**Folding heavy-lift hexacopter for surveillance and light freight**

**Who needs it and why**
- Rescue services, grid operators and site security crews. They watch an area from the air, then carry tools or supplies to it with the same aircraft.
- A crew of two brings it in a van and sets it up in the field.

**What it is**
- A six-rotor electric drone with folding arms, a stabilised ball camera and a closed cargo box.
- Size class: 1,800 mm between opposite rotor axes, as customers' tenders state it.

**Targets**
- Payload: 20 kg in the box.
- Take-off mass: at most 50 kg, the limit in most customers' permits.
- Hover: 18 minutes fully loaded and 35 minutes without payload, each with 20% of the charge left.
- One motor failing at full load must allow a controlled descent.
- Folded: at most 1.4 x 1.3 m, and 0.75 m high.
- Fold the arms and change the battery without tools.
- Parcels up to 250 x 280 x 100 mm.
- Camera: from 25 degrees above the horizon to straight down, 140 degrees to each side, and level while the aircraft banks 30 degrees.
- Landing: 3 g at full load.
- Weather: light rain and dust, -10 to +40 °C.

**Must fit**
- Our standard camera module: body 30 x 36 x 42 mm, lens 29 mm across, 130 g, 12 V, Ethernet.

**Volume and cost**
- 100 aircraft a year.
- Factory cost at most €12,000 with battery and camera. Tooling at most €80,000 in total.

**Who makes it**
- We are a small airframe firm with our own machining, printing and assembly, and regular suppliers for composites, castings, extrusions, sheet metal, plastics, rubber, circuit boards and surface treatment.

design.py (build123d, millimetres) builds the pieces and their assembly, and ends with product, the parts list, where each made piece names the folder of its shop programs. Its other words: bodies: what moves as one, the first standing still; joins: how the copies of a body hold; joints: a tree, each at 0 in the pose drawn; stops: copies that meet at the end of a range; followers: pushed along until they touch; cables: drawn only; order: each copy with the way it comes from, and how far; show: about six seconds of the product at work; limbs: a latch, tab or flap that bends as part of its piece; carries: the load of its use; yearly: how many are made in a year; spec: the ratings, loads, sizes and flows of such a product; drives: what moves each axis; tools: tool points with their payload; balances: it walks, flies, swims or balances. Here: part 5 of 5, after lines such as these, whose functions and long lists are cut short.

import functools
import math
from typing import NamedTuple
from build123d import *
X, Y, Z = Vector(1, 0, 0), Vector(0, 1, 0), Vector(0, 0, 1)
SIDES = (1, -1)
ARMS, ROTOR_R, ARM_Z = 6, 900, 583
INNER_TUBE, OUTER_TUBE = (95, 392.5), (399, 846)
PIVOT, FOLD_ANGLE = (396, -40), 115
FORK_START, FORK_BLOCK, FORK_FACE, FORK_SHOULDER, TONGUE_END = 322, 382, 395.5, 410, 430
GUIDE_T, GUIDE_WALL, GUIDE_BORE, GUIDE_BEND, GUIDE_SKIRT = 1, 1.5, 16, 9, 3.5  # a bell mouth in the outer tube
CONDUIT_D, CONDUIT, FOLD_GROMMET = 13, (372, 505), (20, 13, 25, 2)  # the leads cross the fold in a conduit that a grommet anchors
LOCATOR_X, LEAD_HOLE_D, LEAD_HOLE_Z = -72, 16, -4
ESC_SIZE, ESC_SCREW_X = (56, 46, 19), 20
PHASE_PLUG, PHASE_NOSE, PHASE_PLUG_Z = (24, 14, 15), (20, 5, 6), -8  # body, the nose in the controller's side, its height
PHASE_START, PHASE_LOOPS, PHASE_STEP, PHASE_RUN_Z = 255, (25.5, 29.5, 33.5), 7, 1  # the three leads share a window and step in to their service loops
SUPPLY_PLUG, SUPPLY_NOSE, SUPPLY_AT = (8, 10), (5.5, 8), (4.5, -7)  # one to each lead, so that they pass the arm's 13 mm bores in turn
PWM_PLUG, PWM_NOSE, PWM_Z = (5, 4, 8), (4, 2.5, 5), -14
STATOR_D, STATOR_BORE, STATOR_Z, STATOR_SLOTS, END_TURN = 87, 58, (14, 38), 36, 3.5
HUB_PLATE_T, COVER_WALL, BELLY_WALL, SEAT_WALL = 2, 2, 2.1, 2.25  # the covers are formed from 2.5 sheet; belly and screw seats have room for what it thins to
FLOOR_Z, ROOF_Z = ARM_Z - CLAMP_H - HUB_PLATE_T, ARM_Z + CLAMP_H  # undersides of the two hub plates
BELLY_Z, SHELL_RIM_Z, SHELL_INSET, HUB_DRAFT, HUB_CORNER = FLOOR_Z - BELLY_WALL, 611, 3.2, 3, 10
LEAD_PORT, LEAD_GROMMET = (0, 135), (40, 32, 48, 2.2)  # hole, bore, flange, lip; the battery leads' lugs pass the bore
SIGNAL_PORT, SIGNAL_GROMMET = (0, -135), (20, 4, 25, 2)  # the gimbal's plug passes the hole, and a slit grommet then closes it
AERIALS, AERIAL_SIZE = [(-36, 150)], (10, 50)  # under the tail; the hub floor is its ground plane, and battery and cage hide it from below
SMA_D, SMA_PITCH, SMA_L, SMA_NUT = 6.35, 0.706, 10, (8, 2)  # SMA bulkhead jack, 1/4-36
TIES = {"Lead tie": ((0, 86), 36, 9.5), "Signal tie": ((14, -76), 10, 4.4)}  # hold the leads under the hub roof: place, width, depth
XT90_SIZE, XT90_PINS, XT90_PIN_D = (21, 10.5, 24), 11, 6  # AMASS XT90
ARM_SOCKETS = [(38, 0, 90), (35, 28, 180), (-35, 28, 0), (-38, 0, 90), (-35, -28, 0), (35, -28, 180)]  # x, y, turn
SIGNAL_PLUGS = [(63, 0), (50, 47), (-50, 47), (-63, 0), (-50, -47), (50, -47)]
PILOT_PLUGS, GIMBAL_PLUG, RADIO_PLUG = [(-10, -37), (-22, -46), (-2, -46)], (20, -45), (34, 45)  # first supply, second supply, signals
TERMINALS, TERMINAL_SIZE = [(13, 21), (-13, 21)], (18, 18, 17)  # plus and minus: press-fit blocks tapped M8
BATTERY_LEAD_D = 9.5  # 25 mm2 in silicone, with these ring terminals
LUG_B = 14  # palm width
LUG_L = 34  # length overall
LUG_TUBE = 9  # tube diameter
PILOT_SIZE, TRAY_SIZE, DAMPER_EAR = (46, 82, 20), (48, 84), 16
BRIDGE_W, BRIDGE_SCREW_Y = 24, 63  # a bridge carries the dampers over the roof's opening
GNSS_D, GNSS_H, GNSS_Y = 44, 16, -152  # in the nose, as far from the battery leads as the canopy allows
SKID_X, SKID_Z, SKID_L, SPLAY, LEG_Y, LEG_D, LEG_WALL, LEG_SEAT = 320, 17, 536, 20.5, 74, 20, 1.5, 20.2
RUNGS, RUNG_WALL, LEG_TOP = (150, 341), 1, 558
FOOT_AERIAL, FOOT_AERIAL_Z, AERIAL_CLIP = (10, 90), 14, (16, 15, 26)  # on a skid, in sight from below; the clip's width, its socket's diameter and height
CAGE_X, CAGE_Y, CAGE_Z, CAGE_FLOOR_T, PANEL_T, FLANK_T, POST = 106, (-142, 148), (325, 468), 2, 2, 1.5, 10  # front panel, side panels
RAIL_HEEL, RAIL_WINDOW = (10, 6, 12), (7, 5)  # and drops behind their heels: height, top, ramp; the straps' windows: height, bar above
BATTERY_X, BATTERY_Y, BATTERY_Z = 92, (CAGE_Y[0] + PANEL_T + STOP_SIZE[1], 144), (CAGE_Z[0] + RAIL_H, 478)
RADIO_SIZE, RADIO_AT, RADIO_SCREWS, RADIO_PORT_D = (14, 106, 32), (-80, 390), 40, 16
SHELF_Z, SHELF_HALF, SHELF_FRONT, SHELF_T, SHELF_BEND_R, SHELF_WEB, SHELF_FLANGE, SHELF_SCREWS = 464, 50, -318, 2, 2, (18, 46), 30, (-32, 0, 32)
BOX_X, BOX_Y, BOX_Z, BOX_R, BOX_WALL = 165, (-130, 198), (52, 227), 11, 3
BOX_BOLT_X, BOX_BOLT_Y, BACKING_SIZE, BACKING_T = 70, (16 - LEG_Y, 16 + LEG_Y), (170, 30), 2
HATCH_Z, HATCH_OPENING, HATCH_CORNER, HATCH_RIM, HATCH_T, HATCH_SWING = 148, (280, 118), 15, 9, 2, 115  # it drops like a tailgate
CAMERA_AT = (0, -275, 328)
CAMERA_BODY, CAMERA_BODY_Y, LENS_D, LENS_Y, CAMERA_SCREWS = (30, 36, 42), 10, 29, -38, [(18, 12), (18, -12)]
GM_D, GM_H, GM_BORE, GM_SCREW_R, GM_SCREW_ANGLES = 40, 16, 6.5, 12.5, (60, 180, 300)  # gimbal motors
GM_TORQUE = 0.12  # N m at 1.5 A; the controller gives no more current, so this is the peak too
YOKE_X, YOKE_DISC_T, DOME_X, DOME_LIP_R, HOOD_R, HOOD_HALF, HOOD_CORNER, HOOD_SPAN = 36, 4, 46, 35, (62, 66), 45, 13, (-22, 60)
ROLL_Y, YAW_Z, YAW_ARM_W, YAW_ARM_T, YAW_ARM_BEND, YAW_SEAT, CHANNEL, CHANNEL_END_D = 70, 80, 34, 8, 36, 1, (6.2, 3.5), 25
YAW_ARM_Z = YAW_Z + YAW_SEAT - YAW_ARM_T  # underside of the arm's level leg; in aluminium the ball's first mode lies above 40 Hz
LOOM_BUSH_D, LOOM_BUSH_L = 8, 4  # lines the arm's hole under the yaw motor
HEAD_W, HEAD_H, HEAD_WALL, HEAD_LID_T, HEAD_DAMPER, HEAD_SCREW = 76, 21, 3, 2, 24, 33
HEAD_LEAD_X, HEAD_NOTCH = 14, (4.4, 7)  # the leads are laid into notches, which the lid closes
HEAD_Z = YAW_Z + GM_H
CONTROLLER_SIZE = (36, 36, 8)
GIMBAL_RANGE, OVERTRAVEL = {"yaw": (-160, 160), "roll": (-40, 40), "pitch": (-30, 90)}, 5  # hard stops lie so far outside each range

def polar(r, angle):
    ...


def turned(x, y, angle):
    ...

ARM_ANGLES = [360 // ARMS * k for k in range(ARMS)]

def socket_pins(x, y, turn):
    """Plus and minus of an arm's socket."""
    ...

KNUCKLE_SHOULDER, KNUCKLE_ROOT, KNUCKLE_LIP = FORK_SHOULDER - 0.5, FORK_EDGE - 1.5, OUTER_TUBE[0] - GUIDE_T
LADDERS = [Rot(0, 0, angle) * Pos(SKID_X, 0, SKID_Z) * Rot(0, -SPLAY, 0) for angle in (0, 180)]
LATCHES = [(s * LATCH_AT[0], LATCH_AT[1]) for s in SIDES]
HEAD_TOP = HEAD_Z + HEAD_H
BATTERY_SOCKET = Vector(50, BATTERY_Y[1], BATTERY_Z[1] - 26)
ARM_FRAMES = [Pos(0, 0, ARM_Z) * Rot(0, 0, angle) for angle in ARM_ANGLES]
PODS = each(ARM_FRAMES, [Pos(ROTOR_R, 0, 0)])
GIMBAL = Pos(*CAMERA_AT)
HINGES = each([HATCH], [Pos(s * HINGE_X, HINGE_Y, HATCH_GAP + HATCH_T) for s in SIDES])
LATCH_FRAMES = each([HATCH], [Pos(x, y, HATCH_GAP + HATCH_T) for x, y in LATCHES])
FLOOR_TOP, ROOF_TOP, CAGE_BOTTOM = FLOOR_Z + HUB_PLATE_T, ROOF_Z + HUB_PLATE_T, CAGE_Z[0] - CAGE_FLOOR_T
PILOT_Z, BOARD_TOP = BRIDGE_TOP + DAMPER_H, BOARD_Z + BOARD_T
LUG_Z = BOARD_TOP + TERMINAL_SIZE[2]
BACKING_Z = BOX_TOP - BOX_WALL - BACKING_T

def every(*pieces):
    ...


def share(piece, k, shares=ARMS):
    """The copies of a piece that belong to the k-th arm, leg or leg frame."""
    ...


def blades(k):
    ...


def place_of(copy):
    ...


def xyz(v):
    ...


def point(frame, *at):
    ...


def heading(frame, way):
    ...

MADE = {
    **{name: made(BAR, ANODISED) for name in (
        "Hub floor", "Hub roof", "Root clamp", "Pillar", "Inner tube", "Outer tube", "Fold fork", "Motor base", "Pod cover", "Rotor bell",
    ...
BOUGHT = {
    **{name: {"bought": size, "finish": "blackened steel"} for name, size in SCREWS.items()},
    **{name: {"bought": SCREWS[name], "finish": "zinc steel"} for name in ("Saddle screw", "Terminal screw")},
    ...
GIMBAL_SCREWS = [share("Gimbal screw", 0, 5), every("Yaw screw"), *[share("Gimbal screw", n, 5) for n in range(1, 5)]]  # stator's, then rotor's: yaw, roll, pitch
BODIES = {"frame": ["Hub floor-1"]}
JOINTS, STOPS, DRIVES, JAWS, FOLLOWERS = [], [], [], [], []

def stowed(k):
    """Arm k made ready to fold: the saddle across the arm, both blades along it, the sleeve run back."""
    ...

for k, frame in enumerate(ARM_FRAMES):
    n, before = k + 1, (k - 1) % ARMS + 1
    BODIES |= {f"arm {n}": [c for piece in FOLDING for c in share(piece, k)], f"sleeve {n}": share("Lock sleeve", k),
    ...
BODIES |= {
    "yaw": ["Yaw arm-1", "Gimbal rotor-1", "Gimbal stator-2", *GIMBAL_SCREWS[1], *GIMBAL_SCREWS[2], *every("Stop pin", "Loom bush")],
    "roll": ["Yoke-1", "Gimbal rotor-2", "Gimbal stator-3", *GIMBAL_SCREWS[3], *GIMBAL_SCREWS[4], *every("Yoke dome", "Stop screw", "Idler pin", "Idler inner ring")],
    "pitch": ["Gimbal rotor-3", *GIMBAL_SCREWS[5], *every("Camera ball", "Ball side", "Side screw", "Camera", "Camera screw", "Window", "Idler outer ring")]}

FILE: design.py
for n, (name, on, axis) in enumerate((("yaw", "frame", Z), ("roll", "yaw", Y), ("pitch", "roll", X)), 1):
    JOINTS += [{"name": f"camera {name}", "type": "hinge", "on": on, "moves": name, "at": list(CAMERA_AT), "axis": xyz(axis), "range": list(GIMBAL_RANGE[name])}]
    DRIVES += [{"joint": f"camera {name}", "by": [f"Gimbal stator-{n}", f"Gimbal rotor-{n}"], "rated": GM_TORQUE, "peak": GM_TORQUE, "speed": 120, "brake": False}]
UNLATCHED = {f"latch {k + 1}": 90 for k in range(len(LATCHES))}
BODIES |= {"hatch": every("Hatch", "Hatch gasket", "Hatch leaf", "Hatch nut", "Hatch screw", "Latch body", "Latch nut")}
JOINTS += [{"name": "hatch", "type": "hinge", "on": "frame", "moves": "hatch", "at": xyz(HINGES[0].position), "axis": [-1, 0, 0], "range": [0, HATCH_SWING],
            "after": UNLATCHED, "holds_by": ["Latch cam-1", "Cargo box-1"]}]
STOPS += [{"joint": "hatch", "at": HATCH_SWING, "between": ["Hatch leaf-1", "Wall leaf-1"]}]
for n, (name, frame) in enumerate(zip(UNLATCHED, LATCH_FRAMES), 1):
    BODIES |= {name: [f"Latch wing-{n}", f"Latch cam-{n}", f"Latch screw-{n}"]}
    JOINTS += [{"name": name, "type": "hinge", "on": "hatch", "moves": name, "at": xyz(frame.position), "axis": [0, 1, 0], "range": [0, 90],
                "holds_by": [f"Latch cam-{n}", "Cargo box-1"]}]
    STOPS += [{"joint": name, "at": at, "between": [f"Latch wing-{n}", f"Latch body-{n}"]} for at in (0, 90)]


def joined(how, piece, other):
    """Each copy of the piece with its own copy of the other."""
    ours, theirs = every(piece), every(other)
    return [[copy, theirs[n * len(theirs) // len(ours)], how] for n, copy in enumerate(ours)]


JOINS = [
    *[join for pair in (("Clamp nut", "Hub floor"), ("Grille nut", "Hub floor"), ("Shelf nut", "Front panel"), ("Box nut", "Backing strip"), ("Hatch nut", "Hatch"),
                        ("Fold bush", "Fold knuckle"), ("Arm collar", "Hub shell"), ("Arm collar", "Inner tube"), ("Skid cap", "Skid"),
                        ("Idler inner ring", "Idler pin"), ("Catch post", "Gimbal lid"), ("Board terminal", "Power board"),
                        ("Bridge nut", "Hub roof"), ("Tee insert", "Rung tee"), ("Stop pin", "Yaw arm"), ("Loom bush", "Yaw arm")) for join in joined("press", *pair)],
    *[[bush, copy, "press"] for k in range(ARMS) for bush, copy in zip(share("Blade bush", k), blades(k))],
    *joined("press", "Bearing outer ring", "Stator carrier"),  # a snug fit, shut in between the carrier's lip and the motor base
    # Spring contacts hold the plugs, and a hand pulls them
    *joined("press", "Battery plug", "Battery"), *[join for plug in ("Phase plug", "Supply plug", "PWM plug") for join in joined("press", plug, "Speed controller")],
    *[join for pair in (("Inner tube", "Fold fork"), ("Outer tube", "Fold knuckle"), ("Stator", "Stator carrier"), ("Magnet ring", "Rotor bell"),
                        ("Rotor shaft", "Rotor bell"), ("Window", "Camera ball"), ("Idler outer ring", "Ball side"), ("Idler pin", "Yoke"),
                        ("Lead guide", "Outer tube"), ("Battery stop", "Front panel"), ("Hatch gasket", "Hatch"), ("Vent mesh", "Hub floor"),
                        ("Aerial clip", "Skid"))
      for join in joined("glue", *pair)],
    # Foam tape under the electronics and spots of silicone under the domes and the foot aerial; both peel off for service
    *[join for pair in (("Flight controller", "Pilot tray"), ("Satellite receiver", "Hub roof"), ("Gimbal controller", "Gimbal lid"),
                        ("Yoke dome", "Yoke"), ("Foot aerial", "Aerial clip")) for join in joined("glue", *pair)],
    # Medium thread locker, which a key undoes; every other screw that a key drives into metal without a lock nut has it too
    *joined("glue", "Thrust screw", "Rotor shaft"), *joined("glue", "Saddle screw", "Rotor bell"),
    *joined("clamp", "Inner tube", "Root clamp"), *joined("clamp", "Outer tube", "Motor base"), *joined("clamp", "Cage hanger", "Leg"), *joined("clamp", "Leg", "Leg socket"),
    *joined("snap", "Lead bush", "Motor base"), *joined("solder", "Arm plug", "Power board"), *joined("solder", "Arm fuse", "Power board"),
    *joined("crimp", "Wall nut", "Cargo box"), *joined("crimp", "Strip rivet", "Cargo box"), *joined("crimp", "Strip rivet", "Backing strip"),
    *[join for pair in (("Pilot damper", "Pilot bridge"), ("Pilot damper", "Pilot tray"), ("Gimbal damper", "Gimbal lid"), ("Gimbal damper", "Camera shelf"))
      for join in joined("snap", *pair)],
    *joined("tie", "Strap", "Battery"),  # a cam buckle draws it tight and lets it go
]


# Order of assembly
def put(names, way=None, travel=20, **more):
    names = [names] if isinstance(names, str) else list(names)
    return {"put": names, **({"from": xyz(way), "travel": travel} if way is not None else {}), **more}


def driven(names, travel=12):
    """Screws and nuts, each along its own axis; those that point the same way share a step."""
    steps = {}
    for name in names:
        steps.setdefault(tuple(round(c, 3) for c in place_of(name).z_axis.direction), []).append(name)
    return [put(group, place_of(group[0]).z_axis.direction, travel) for group in steps.values()]


def group(name, *steps):
    return {"group": name, "steps": list(steps)}


def arm_steps(k):
    n, out, side = k + 1, heading(ARM_FRAMES[k], X), heading(ARM_FRAMES[k], Y)
    own = lambda piece: share(piece, k)
    lower, upper = zip(own("Bearing outer ring"), own("Bearing inner ring"))
    return [
        group(f"stator {n}", put(own("Stator carrier")), put(upper, -Z, 40), put(own("Outer spacer"), -Z, 35), put(own("Inner spacer"), -Z, 35),
              put(lower, -Z, 10), put(own("Stator"), Z, 35)),
        # Once its glue has cured, the bell is spun on the balancing machine and trimmed to BELL_BALANCE with putty in its wells
        group(f"bell {n}", put(own("Rotor bell")), put(own("Rotor shaft"), Z, 50), put(own("Magnet ring"), -Z, 35), put(own("Rotor shim"), -Z, 40)),
        # The stator comes with its leads and plug, which drops through a window of the deck; the bay stays open
        group(f"pod {n}", put(own("Motor base")), *driven(own("Lead bush"), 90), put(f"@stator {n}", Z, 20), *driven(own("Carrier screw")), put(f"@bell {n}", Z, 45),
              put(own("Thrust washer"), -Z, 35), *driven(own("Thrust screw"), 35)),
        # The arm's leads are drawn in from the hub's end, small plugs first; all plugs hang out of the bay and go into the controller before its cover is raised
        group(f"controller {n}", put(own("Pod cover")), put(own("Speed controller"), Z, 10), *driven(own("Controller screw")),
              put(own("Phase plug"), side, 8), put(own("Supply plug") + own("PWM plug"), -out, 12)),
        group(f"outer tube {n}", put(own("Outer tube")), put(own("Lead guide"), -out, 15)),
        group(f"outer arm {n}", put(own("Fold knuckle")), *driven(own("Fold bush")), put(own("Lock ring"), out, 50), put(f"@outer tube {n}", out, 90),
              *driven(own("Knuckle screw"), 8)),
        group(f"fork {n}", put(own("Fold fork")), put(own("Fold grommet"), out, 45)),
        group(f"arm {n}", put(own("Inner tube")), put(f"@fork {n}", out, 75), *driven(own("Fork screw"), 8), put(f"@outer arm {n}", out, 50),
              *driven(own("Fold pin"), 60), *driven(own("Fold washer"), 15), *driven(own("Fold nut")), put(own("Lock sleeve"), out, 440), put(f"@pod {n}", out, 80),
              *driven(own("Locating screw")), *driven(own("Pinch screw"), 30), put(f"@controller {n}", -Z, 25), *driven(own("Cover screw"), 16),
              put(own("Stowing clip"), side, 20), *driven(own("Clip screw"), 20)),
        put(own("Arm collar"), out, 15), put(f"@arm {n}", out, 100), *driven(own("Root screw")), *driven(own("Clamp bolt")[::2], 60)]


def propeller_steps(k):
    """Two blades of one moment class make a pair; the built propeller is trimmed to PROPELLER_BALANCE on a mandrel, and stays together from then on."""
    n, own = k + 1, lambda piece: share(piece, k)
    return [
        *[group(f"blade {n}{side}", put(copy), put(bush, Z, 12)) for side, copy, bush in zip("ab", blades(k), own("Blade bush"))],
        group(f"propeller {n}", put(own("Blade saddle")), *driven(own("Blade pin"), 35), put(own("Disc spring")[:2], Z, 30), put(own("Disc spring")[2:], Z, 30),
              put(own("Blade washer")[:2], Z, 30), *[put(f"@blade {n}{side}", Z, 30) for side in "ab"], put(own("Blade washer")[2:], Z), put(own("Blade plate"), Z),
              put(own("Pivot washer"), Z), *driven(own("Pivot nut"))),
        put(f"@propeller {n}", Z, 30), *driven(own("Saddle screw"), 35)]


def ladder_steps(k):
    n, up, own = k + 1, heading(LADDERS[k], Z), lambda piece: share(piece, k, 2)
    tees, feet, along = own("Rung tee"), own("Foot tee"), heading(LADDERS[k], Y)
    fastened = lambda bolts, nuts: [*driven(bolts, 35), *driven(nuts)]
    return [
        *[group(f"tee {n}.{t + 1}", put(tee), *driven([own("Tee insert")[t]], 30)) for t, tee in enumerate(tees)],
        *[group(f"rung {n}{tag}", put(rung), put(f"@tee {n}.{t + 1}", along, 35), put(f"@tee {n}.{t + 2}", -along, 35),
                *fastened(own("Tee bolt")[2 * t + 1:2 * t + 4:2], own("Tee nut")[t:t + 2])) for tag, rung, t in zip("ab", own("Rung"), (0, 2))],
        group(f"skid {n}", put(own("Skid")), *([put("Aerial clip-1", along, 285), put("Foot aerial-1", up)] if k == 0 else []), put(feet[0], along, 225), put(feet[1], -along, 225), *fastened(own("Foot bolt")[::2], own("Foot nut")[::2]),
              put(own("Skid cap")[0], along, 45), put(own("Skid cap")[1], -along, 45)),
        group(f"leg frame {n}", put(f"@rung {n}a"), put(own("Leg"), up, 165), put(f"@rung {n}b", up, 240), *driven(own("Tee bolt")[::2], 35),
              put(own("Cage hanger"), up, 205), *driven(own("Hanger screw"), 25), put(f"@skid {n}", -up, 35), *fastened(own("Foot bolt")[1::2], own("Foot nut")[1::2])),
        put(f"@leg frame {n}", -up, 40), *driven(own("Leg pinch screw"), 20), *fastened(own("Leg bolt"), own("Leg nut"))]


ORDER = [
    put("Hub floor-1"), *driven(every("Clamp nut", "Grille nut")), put(every("Lead grommet", "Vent mesh"), Z, 10), put("Hub shell-1", -Z, 60),
    put(every("Aerial"), -Z), *driven(every("Aerial nut")),
    put(every("Pillar", "Board post"), Z), *driven(every("Belly screw")), put(every("Leg socket"), -Z), *driven(every("Socket screw")),
    put("Nose grille-1", -Y, 35), *driven(every("Grille screw"), 25),
    put(every("Root clamp"), Z, 60),
    group("hub roof", put("Hub roof-1"), *driven(every("Bridge nut")), put(every("Canopy post"), Z), *driven(every("Post screw"))),
    put("@hub roof", Z), *driven(every("Clamp bolt")[1::2], 60), *driven(every("Pillar screw")),  # the bolts across each slit follow their arm
    group("power board", put("Power board-1"), put(every("Arm plug", "Arm fuse", "Board terminal"), Z)), put("@power board", Z, 70), *driven(every("Board screw")),
    put(every("Battery lug"), Z), *driven(every("Terminal screw"), 15),
    *[step for k in range(ARMS) for step in arm_steps(k)],
    *[step for k in range(2) for step in ladder_steps(k)],
    group("front panel", put("Front panel-1"), *driven(every("Shelf nut")), put(every("Battery stop"), Y)),
    group("hatch", put("Hatch-1"), *driven(every("Hatch nut")), put("Hatch gasket-1", -Y),
          *[put([f"{piece}-{n}" for piece in unit], Y) for unit in (("Hatch leaf", "Wall leaf"), ("Latch body", "Latch wing")) for n in (1, 2)],
          *driven(every("Hatch screw")), *driven(every("Latch nut")), put(every("Latch cam"), -Y), *driven(every("Latch screw"))),
    group("radio panel", put("Side panel-1"), put("Radio-1", X), *driven(every("Radio screw"))),
    *[group(f"backing {k + 1}", put(share("Backing strip", k, 2)), *driven(share("Box nut", k, 2))) for k in range(2)],
    group("box", put("Cargo box-1"), *driven(every("Wall nut", "Box plug", "Box spacer"), 18),
          *[{"put": [f"@backing {k + 1}"], "path": [[0, 0, HATCH_Z - BACKING_Z], [0, BOX_Y[1] - y + BACKING_SIZE[1], 0]]} for k, y in enumerate(BOX_BOLT_Y)],
          *driven(every("Strip rivet")),
          put("@hatch", turn={"at": [0, BOX_Y[1], HATCH_Z + HATCH_OPENING[1] / 2], "axis": [1, 0, 0], "angle": 5}, path=[[0, 0, -12], [0, 30, 0]]),  # hooked in by its cams
          *driven(every("Wall screw"), 20)),
    group("cage", put("Cage floor-1"), put(every("Cage post", "Cage bearer"), Z), put(every("Battery rail"), Z), *driven(every("Floor screw")), put("@front panel", -Y),
          put("@radio panel", Z, 150), put("Side panel-2", Z, 150), *driven(every("Panel screw")), put(every("Corner guard"), Z), *driven(every("Guard screw"), 16),
          put("@box", -Z), *driven(every("Box bolt"), 20)),
    put("@cage", -Y, 420), *driven(every("Bearer screw"), 20),
    # The idler bearing is pressed onto its pin at the bench, by the inner ring; later both slide through the yoke into their glue, without force
    group("idler", put("Idler pin-1"), put(every("Idler outer ring", "Idler inner ring"), X, 10)),
    group("ball side", put("Ball side-1"), put("Camera-1", X), *driven(every("Camera screw"), 25)),
    group("ball", put("Camera ball-1"), put(["Gimbal stator-3", "Gimbal rotor-3"], X), *driven(GIMBAL_SCREWS[5], 60), put("@ball side", -X, 55),
          *driven(every("Side screw")), put("Window-1", -Y)),
    group("yoke", put("Yoke-1"), put(["Gimbal stator-2", "Gimbal rotor-2"], Y), *driven(GIMBAL_SCREWS[3]), put("@ball", -Y, 120), *driven(GIMBAL_SCREWS[4], 16),
          *driven(every("Stop screw")), put("@idler", -X, 20), put("Yoke dome-1", X), put("Yoke dome-2", -X)),
    group("gimbal lid", put("Gimbal lid-1"), put("Catch post-1", -Z, 30), put(every("Gimbal damper"), Z), put("Gimbal controller-1", -Z)),
    group("gimbal", put("Yaw arm-1"), *driven(every("Stop pin", "Loom bush")), put(["Gimbal stator-1", "Gimbal rotor-1"], Z), *driven(GIMBAL_SCREWS[1]),
          put("@yoke", -Y, 120), *driven(GIMBAL_SCREWS[2]), put("Gimbal head-1", Z), *driven(GIMBAL_SCREWS[0], 25), put("@gimbal lid", Z), *driven(every("Lid screw"))),
    put("Camera shelf-1", -Y), *driven(every("Shelf screw")), put("@gimbal", -Z, 60),
    put("Catch washer-1", Z), *driven(every("Catch screw")),
    put("Signal grommet-1", -Z, 10), put(every("Lead tie", "Signal tie"), in_place="threaded"),  # once the gimbal's plug is through the floor and all leads are plugged in
    group("pilot", put("Pilot bridge-1"), put(every("Pilot damper"), Z), put("Pilot tray-1", Z), put("Flight controller-1", Z)),
    put("@pilot", Z), *driven(every("Bridge screw")), put("Satellite receiver-1", Z),
    put("Canopy-1", Z, 70), *driven(every("Canopy screw"), 20),
    *[step for k in range(ARMS) for step in propeller_steps(k)],
    {"put": ["Battery-1"], "path": [[0, 0, RAIL_HEEL[0] + 0.5], [0, 330, 0]]}, put(every("Strap"), in_place="threaded"), put("Battery plug-1", Y),
]


# Rails and cables:
#   51.8 V, 130 A hovering with the full load and 360 A with all six drives at their peak, measured by the power board's shunts:
#     battery (fuse and protection inside) > anti-spark plug > two 25 mm2 leads > ring terminals > power board, which clamps surges under 100 V.
#     Power board > 60 A fuse > XT90 > twisted 12 AWG pair > two bullet plugs > speed controller (80 A) > plug > three phase leads > stator
#     (48 A at its rated 4.6 N m, 73 A at 7 N m), six times. No brakes, no rotor encoders.
#   Four converters on the power board, each good for 160 V, short-proof and behind a fuse of its own:
#     5 V, 2 A, twice > the flight controller's two inputs > satellite receiver.
#     12 V, 0.8 A > radio.
#     12 V, 40 W > gimbal controller > yaw, roll and pitch motors with their encoders (9.5 W each at 1.5 A in the windings), and the camera: 34 W at the peak.
#   Signals: flight controller > power board > one PWM lead to each speed controller, and one serial line each to radio and gimbal, all through resistors.
#   Video: camera > gimbal controller > Ethernet lead > radio > two coaxial leads > the aerials under the tail and on a skid, whose lead is taped to both rungs.
#   Stop: arming interlock, the radio's stop command and the controllers' signal timeout; the battery plug cuts every drive.
# The fold's conduit is slit along its length. The gimbal's cores pass its hollow shafts with bare contacts, which then click into their housings.
TWIST_R, TWIST_PITCH, COIL_R, COIL_PITCH, COIL_TURNS = 2.4, 80, 12, 80, 3  # in the inner tube; in the outer one, where the coil gives the fold 90 mm


def cable(d, colour, *stations, frame=Location(), skin="rubber"):
    return {"d": d, "finish": f"{colour} {skin}", "through": [[body, point(frame, *at), xyz(heading(frame, Vector(way).normalized()))] for body, at, way in stations]}


def wound(body, x, r, pitch, turns, angle):
    """Stations at each quarter turn of a helix about the arm's axis."""
    return [(body, (x + pitch * i / 4, *polar(r, angle + 90 * i)), (pitch / math.tau, *polar(r, angle + 90 * i + 90))) for i in range(4 * turns + 1)]


def arm_lead(k, angle, start, end):
    """From the board to the speed controller: twisted with its fellows, through the fold's conduit, then coiled."""
    arm, (y, z) = f"arm {k + 1}", polar(TWIST_R, angle)
    return [("frame", start, Z), ("frame", (start[0] + 13, (2 * start[1] + y) / 3, start[2] + 10), X), ("frame", (INNER_TUBE[0], y, z + 4), (3, 0, -1)),
            *wound("frame", INNER_TUBE[0] + 25, TWIST_R, TWIST_PITCH, 3, angle), ("frame", (FORK_FACE, y, z), X), (arm, (KNUCKLE_LIP + GUIDE_BEND, y, z), X),
            (arm, (CONDUIT[1], y, z), X), *wound(arm, CONDUIT[1] + 35, COIL_R, COIL_PITCH, COIL_TURNS, angle / 4),
            (arm, (OUTER_TUBE[1] - 20, y, LEAD_HOLE_Z + z), X), (arm, (OUTER_TUBE[1], end[1] / 2, (LEAD_HOLE_Z + z + end[2]) / 2 + 1), X), (arm, end, X)]


def phase_lead(k, r):
    """Down through the deck and round above the speed controller to its plug, so that the cover comes off with the plug in."""
    arm, start, end = f"arm {k + 1}", PHASE_START, 360 + math.degrees(math.acos(PHASE_PLUG[0] / 2 / r))
    arc = [(arm, (*polar(r, angle), PHASE_RUN_Z), polar(1, angle + 90)) for angle in range(start + 35, round(end) - 20, 40)]
    return [(arm, (*polar(r + PHASE_STEP, start), STATOR_Z[0] - END_TURN), -Z), *arc, (arm, (PHASE_PLUG[0] / 2, r, PHASE_RUN_Z), -X)]


CABLES, ESC_END = [], ROTOR_R - ESC_SIZE[0] / 2
for k, frame in enumerate(ARM_FRAMES):
    pins = [turned(*pin, -ARM_ANGLES[k]) for pin in socket_pins(*ARM_SOCKETS[k])]
    for (u, v), colour in zip(pins, ("red", "black")):
        s = 1 if v == max(pin[1] for pin in pins) else -1
        CABLES.append(cable(4, colour, *arm_lead(k, 90 - 60 * s, (u, v, BOARD_TOP + XT90_SIZE[2] - ARM_Z), (ESC_END - SUPPLY_PLUG[1], s * SUPPLY_AT[0], SUPPLY_AT[1])), frame=frame))
    CABLES.append(cable(2, "white", *arm_lead(k, 270, (*turned(*SIGNAL_PLUGS[k], -ARM_ANGLES[k]), BOARD_TOP - ARM_Z), (ESC_END - PWM_PLUG[2], 0, PWM_Z)), frame=frame))
    CABLES.append(cable(CONDUIT_D, "black", *[("frame", (x, 0, 0), X) for x in (CONDUIT[0], FORK_FACE)],
                        *[(f"arm {k + 1}", (x, 0, 0), X) for x in (KNUCKLE_LIP + GUIDE_BEND, CONDUIT[1])], frame=frame, skin="plastic"))
    CABLES += [cable(3.5, "black", *phase_lead(k, r), frame=PODS[k]) for r in PHASE_LOOPS]
LEAD_RUN_Z, LEAD_TIE_Y = ROOF_Z - BATTERY_LEAD_D / 2, TIES["Lead tie"][0][1]
for s, colour, (u, v) in zip(SIDES, ("red", "black"), TERMINALS):
    x, (_, y, z) = BATTERY_SOCKET.X + 7 * s, BATTERY_SOCKET + Y * 26
    CABLES.append(cable(BATTERY_LEAD_D, colour, ("frame", (x, y, z), Y), ("frame", (x - 4, y + 32, z + 32), Z), ("frame", (6 * s + 22, y, z + 66), (-0.6, -1, 0.25)),
                        ("frame", (6 * s, LEAD_PORT[1], FLOOR_Z), Z), ("frame", (9 * s, LEAD_PORT[1] - 34, LEAD_RUN_Z), -Y),
                        ("frame", (9 * s, LEAD_TIE_Y, LEAD_RUN_Z), -Y), ("frame", (u, v + LUG_L - LUG_B / 2, LUG_Z + LUG_TUBE / 2), -Y)))

PILOT_END, PILOT_MID = PILOT_SIZE[1] / 2, PILOT_Z + HUB_PLATE_T + PILOT_SIZE[2] / 2
HEAD_LEAD_Z, HEAD_REAR = CAMERA_AT[2] + HEAD_TOP - HEAD_NOTCH[1], CAMERA_AT[1] + HEAD_W / 2
RADIO_FRONT = Vector(CAGE_X + RADIO_SIZE[0] / 2, RADIO_AT[0] - RADIO_SIZE[1] / 2, RADIO_AT[1])
CABLES += [
    *[cable(3, "black", ("frame", (*plug, BOARD_TOP), Z), ("frame", (x - 9, -PILOT_END - 9, ROOF_Z), Z), ("frame", (x - 7, -PILOT_END - 11, PILOT_Z), Z),
            ("frame", (x, -PILOT_END, PILOT_MID), Y)) for plug, x in zip(PILOT_PLUGS, (-13, -17, -9))],
    cable(3, "black", ("frame", (10, -PILOT_END, PILOT_MID), -Y), ("frame", (8, -BRIDGE_SCREW_Y - 12, PILOT_MID - 3), (0, -4, -1)),
          ("frame", (0, GNSS_Y + GNSS_D / 2, ROOF_TOP + 7), -Y)),
    cable(4, "black", ("frame", (*GIMBAL_PLUG, BOARD_TOP), Z), ("frame", (*TIES["Signal tie"][0], ROOF_Z - 2.2), -Y), ("frame", (12, -112, BOARD_TOP + 20), (0, -2, -1)),
          ("frame", (*SIGNAL_PORT, FLOOR_TOP + 2), -Z), ("frame", (*SIGNAL_PORT, BELLY_Z - 25), -Z), ("frame", (-18, -185, SHELF_Z + 6), -Z),
          ("frame", (-HEAD_LEAD_X, HEAD_REAR + 14, HEAD_LEAD_Z), -Y), ("frame", (-HEAD_LEAD_X, CAMERA_AT[1] + CONTROLLER_SIZE[1] / 2, HEAD_LEAD_Z + 1), -Y)),
    cable(4, "black", ("frame", (HEAD_LEAD_X, CAMERA_AT[1] + CONTROLLER_SIZE[1] / 2, HEAD_LEAD_Z + 1), Y), ("frame", (HEAD_LEAD_X, CAGE_Y[0] - 40, HEAD_LEAD_Z), Y),
          ("frame", (HEAD_LEAD_X + 12, CAGE_Y[0] - 13, HEAD_LEAD_Z - 20), (1, 0.3, -1.2)), ("frame", (SHELF_HALF + 10, CAGE_Y[0] - 13, RADIO_AT[1] + 6), (5, 0, -1)),
          ("frame", RADIO_FRONT + (-15, -23, 0), X), ("frame", RADIO_FRONT + (0, -8, 0), Y), ("frame", RADIO_FRONT, Y)),
    cable(3, "black", ("frame", (*RADIO_PLUG, BOARD_TOP), Z), ("frame", (16, LEAD_TIE_Y - 10, LEAD_RUN_Z), Y), ("frame", (16, LEAD_PORT[1] - 38, LEAD_RUN_Z), Y),
          ("frame", (13, LEAD_PORT[1] - 4, FLOOR_TOP + 4), -Z), ("frame", (13, LEAD_PORT[1] - 7, BELLY_Z - 8), (0.3, -0.6, -1)), ("frame", (60, 70, BATTERY_Z[1] + 28), (1, -1, -0.3)),
          ("frame", (BATTERY_X + 6, 20, CAGE_Z[1] + 10), (0, -0.5, -1)), ("frame", (BATTERY_X + 4, RADIO_AT[0] + 14, RADIO_AT[1]), -Y), ("frame", (CAGE_X, *RADIO_AT), X)),
]


def aerial_lead(s, aerial, *way):
    """From the radio, beside its supply lead, through the battery leads' port and on to an aerial's jack."""
    port = (LEAD_PORT[0] + 6 * s, LEAD_PORT[1] - 12)
    return cable(2.5, "black", ("frame", (CAGE_X, RADIO_AT[0], RADIO_AT[1] + 4 * s), -X), ("frame", (BATTERY_X + 4, RADIO_AT[0] + 14, RADIO_AT[1] + 4 * s), Y),
                 ("frame", (BATTERY_X + 6, 20 - 4 * s, CAGE_Z[1] + 10), (0, 0.5, 1)), ("frame", (60 - 3 * s, 70 - 3 * s, BATTERY_Z[1] + 28), (-1, 1, 0.3)),
                 ("frame", (*port, BELLY_Z - 8), Z), ("frame", (*port, FLOOR_TOP + 3), Z), *[("frame", *station) for station in way], ("frame", (*aerial, FLOOR_Z + SMA_L), -Z))


DOWN, RUNG_PASS = heading(LADDERS[0], -Z), LEG_D / 2 + 2
CABLES += [aerial_lead(-1, AERIALS[0], ((-22, 130, FLOOR_TOP + 20), (-1, 1, 0))),
           # over the cage's side and down the leg frame, outside its rungs, to the foot aerial
           cable(2.5, "black", ("frame", (CAGE_X, RADIO_AT[0], RADIO_AT[1] + 4), -X), ("frame", (BATTERY_X + 4, RADIO_AT[0] + 14, RADIO_AT[1] + 4), Y),
                 ("frame", (BATTERY_X + 6, 16, CAGE_Z[1] + 10), (0, 0.5, 1)), ("frame", (CAGE_X + 20, 24, CAGE_Z[1] + 32), X),
                 *[("frame", point(LADDERS[0], RUNG_PASS, 0, z), DOWN) for z in (RUNGS[1] + 60, *RUNGS[::-1])],
                 ("frame", point(LADDERS[0], 0, 0, FOOT_AERIAL_Z + FOOT_AERIAL[1]), DOWN))]
RUN_Z, RUN_Y, HOOD_Y, CHEEK_X = YAW_ARM_Z + 1.5, ROLL_Y + GM_H + 1.7, HOOD_R[0] + 1.7, YOKE_X + 1.7


def loom(side):
    """The way from the gimbal's controller through the three hollow shafts to the camera, so far beside the channels' middle."""
    return [("frame", (side, 0, HEAD_TOP - CONTROLLER_SIZE[2]), -Z), ("frame", (side, 0, HEAD_Z), -Z), ("yaw", (side, 0, YAW_Z - LOOM_BUSH_L), -Z), ("yaw", (side, 7, RUN_Z - 0.5), Y),
            ("yaw", (side, RUN_Y - YAW_ARM_BEND - 1.7, RUN_Z), Y), ("yaw", (side, RUN_Y, RUN_Z - YAW_ARM_BEND - 1.5), -Z), ("yaw", (side, RUN_Y, 6), -Z),
            ("yaw", (side, RUN_Y - 6, 0), -Y), ("roll", (0, HOOD_Y + 6, side), -Y), ("roll", (6, HOOD_Y, side), X), ("roll", (CHEEK_X - 9, HOOD_Y, side), X),
            ("roll", (CHEEK_X, HOOD_Y - 9, side), -Y), ("roll", (CHEEK_X, 6, side), -Y), ("roll", (CHEEK_X - 6, 0, side), -X), ("pitch", (CAMERA_BODY[0] / 2, 0, side), -X)]


CABLES += [  # each has several cores in one sheath: camera; yaw, roll and pitch motors with their encoders
    cable(2, "black", *loom(0), frame=GIMBAL),
    cable(3, "black", ("frame", (0, GM_SCREW_R, HEAD_TOP - CONTROLLER_SIZE[2]), -Z), ("frame", (0, GM_SCREW_R, HEAD_Z), -Z), frame=GIMBAL),
    cable(2, "black", *loom(2)[:6], ("yaw", (2, RUN_Y, 24), -Z), ("yaw", (2, ROLL_Y + GM_H, 18), (0, -1, -2)), frame=GIMBAL),
    cable(2, "black", *loom(-2)[:12], ("roll", (CHEEK_X, 24, -2), -Y), ("roll", (YOKE_X, 18, -2), (-1, -2, 0)), frame=GIMBAL)]


def spin(turns):
    return {f"rotor {k + 1}": 360 * turns * (-1) ** k for k in range(ARMS)}


ALL_STOWED = {joint: value for k in range(ARMS) for joint, value in stowed(k).items()}
product = {
    "name": "Folding hexacopter, 1800 mm, with ball camera and cargo box",
    "yearly": 100,
    "pieces": {**{name: {"folder": name.lower().replace(" ", "_"), **entry} for name, entry in MADE.items()}, **BOUGHT},
    "bodies": BODIES, "joins": JOINS, "joints": JOINTS, "stops": STOPS, "drives": DRIVES, "order": ORDER, "cables": CABLES,
    "limbs": JAWS, "followers": FOLLOWERS,
    "balances": True,
    "tools": [{"on": "Cargo box-1", "at": [0, sum(BOX_Y) / 2, BOX_Z[0] + BOX_WALL], "payload_kg": 20}],
    "carries": [{"on": ["Cargo box-1"], "newtons": 196}],
    "show": [
        {"move": {**spin(3), "camera yaw": 100, "camera pitch": 45}, "seconds": 1.5, "steady": True},
        {"move": {**spin(6), "camera yaw": -100, "camera roll": 25, "camera pitch": 85}, "seconds": 1.5, "steady": True},
        {"move": {**spin(8), "camera yaw": 0, "camera roll": 0, "camera pitch": 0}, "seconds": 1, "steady": True},
        {"move": {joint: value + spin(8).get(joint, 0) for joint, value in (ALL_STOWED | UNLATCHED).items()}, "seconds": 1},
        {"move": {"hatch": HATCH_SWING, **{f"fold {k + 1}": FOLD_ANGLE for k in range(ARMS)}}, "seconds": 1.5}],
    "spec": {"grams": 32600, "volts": 51.8, "watts": 6600},
}
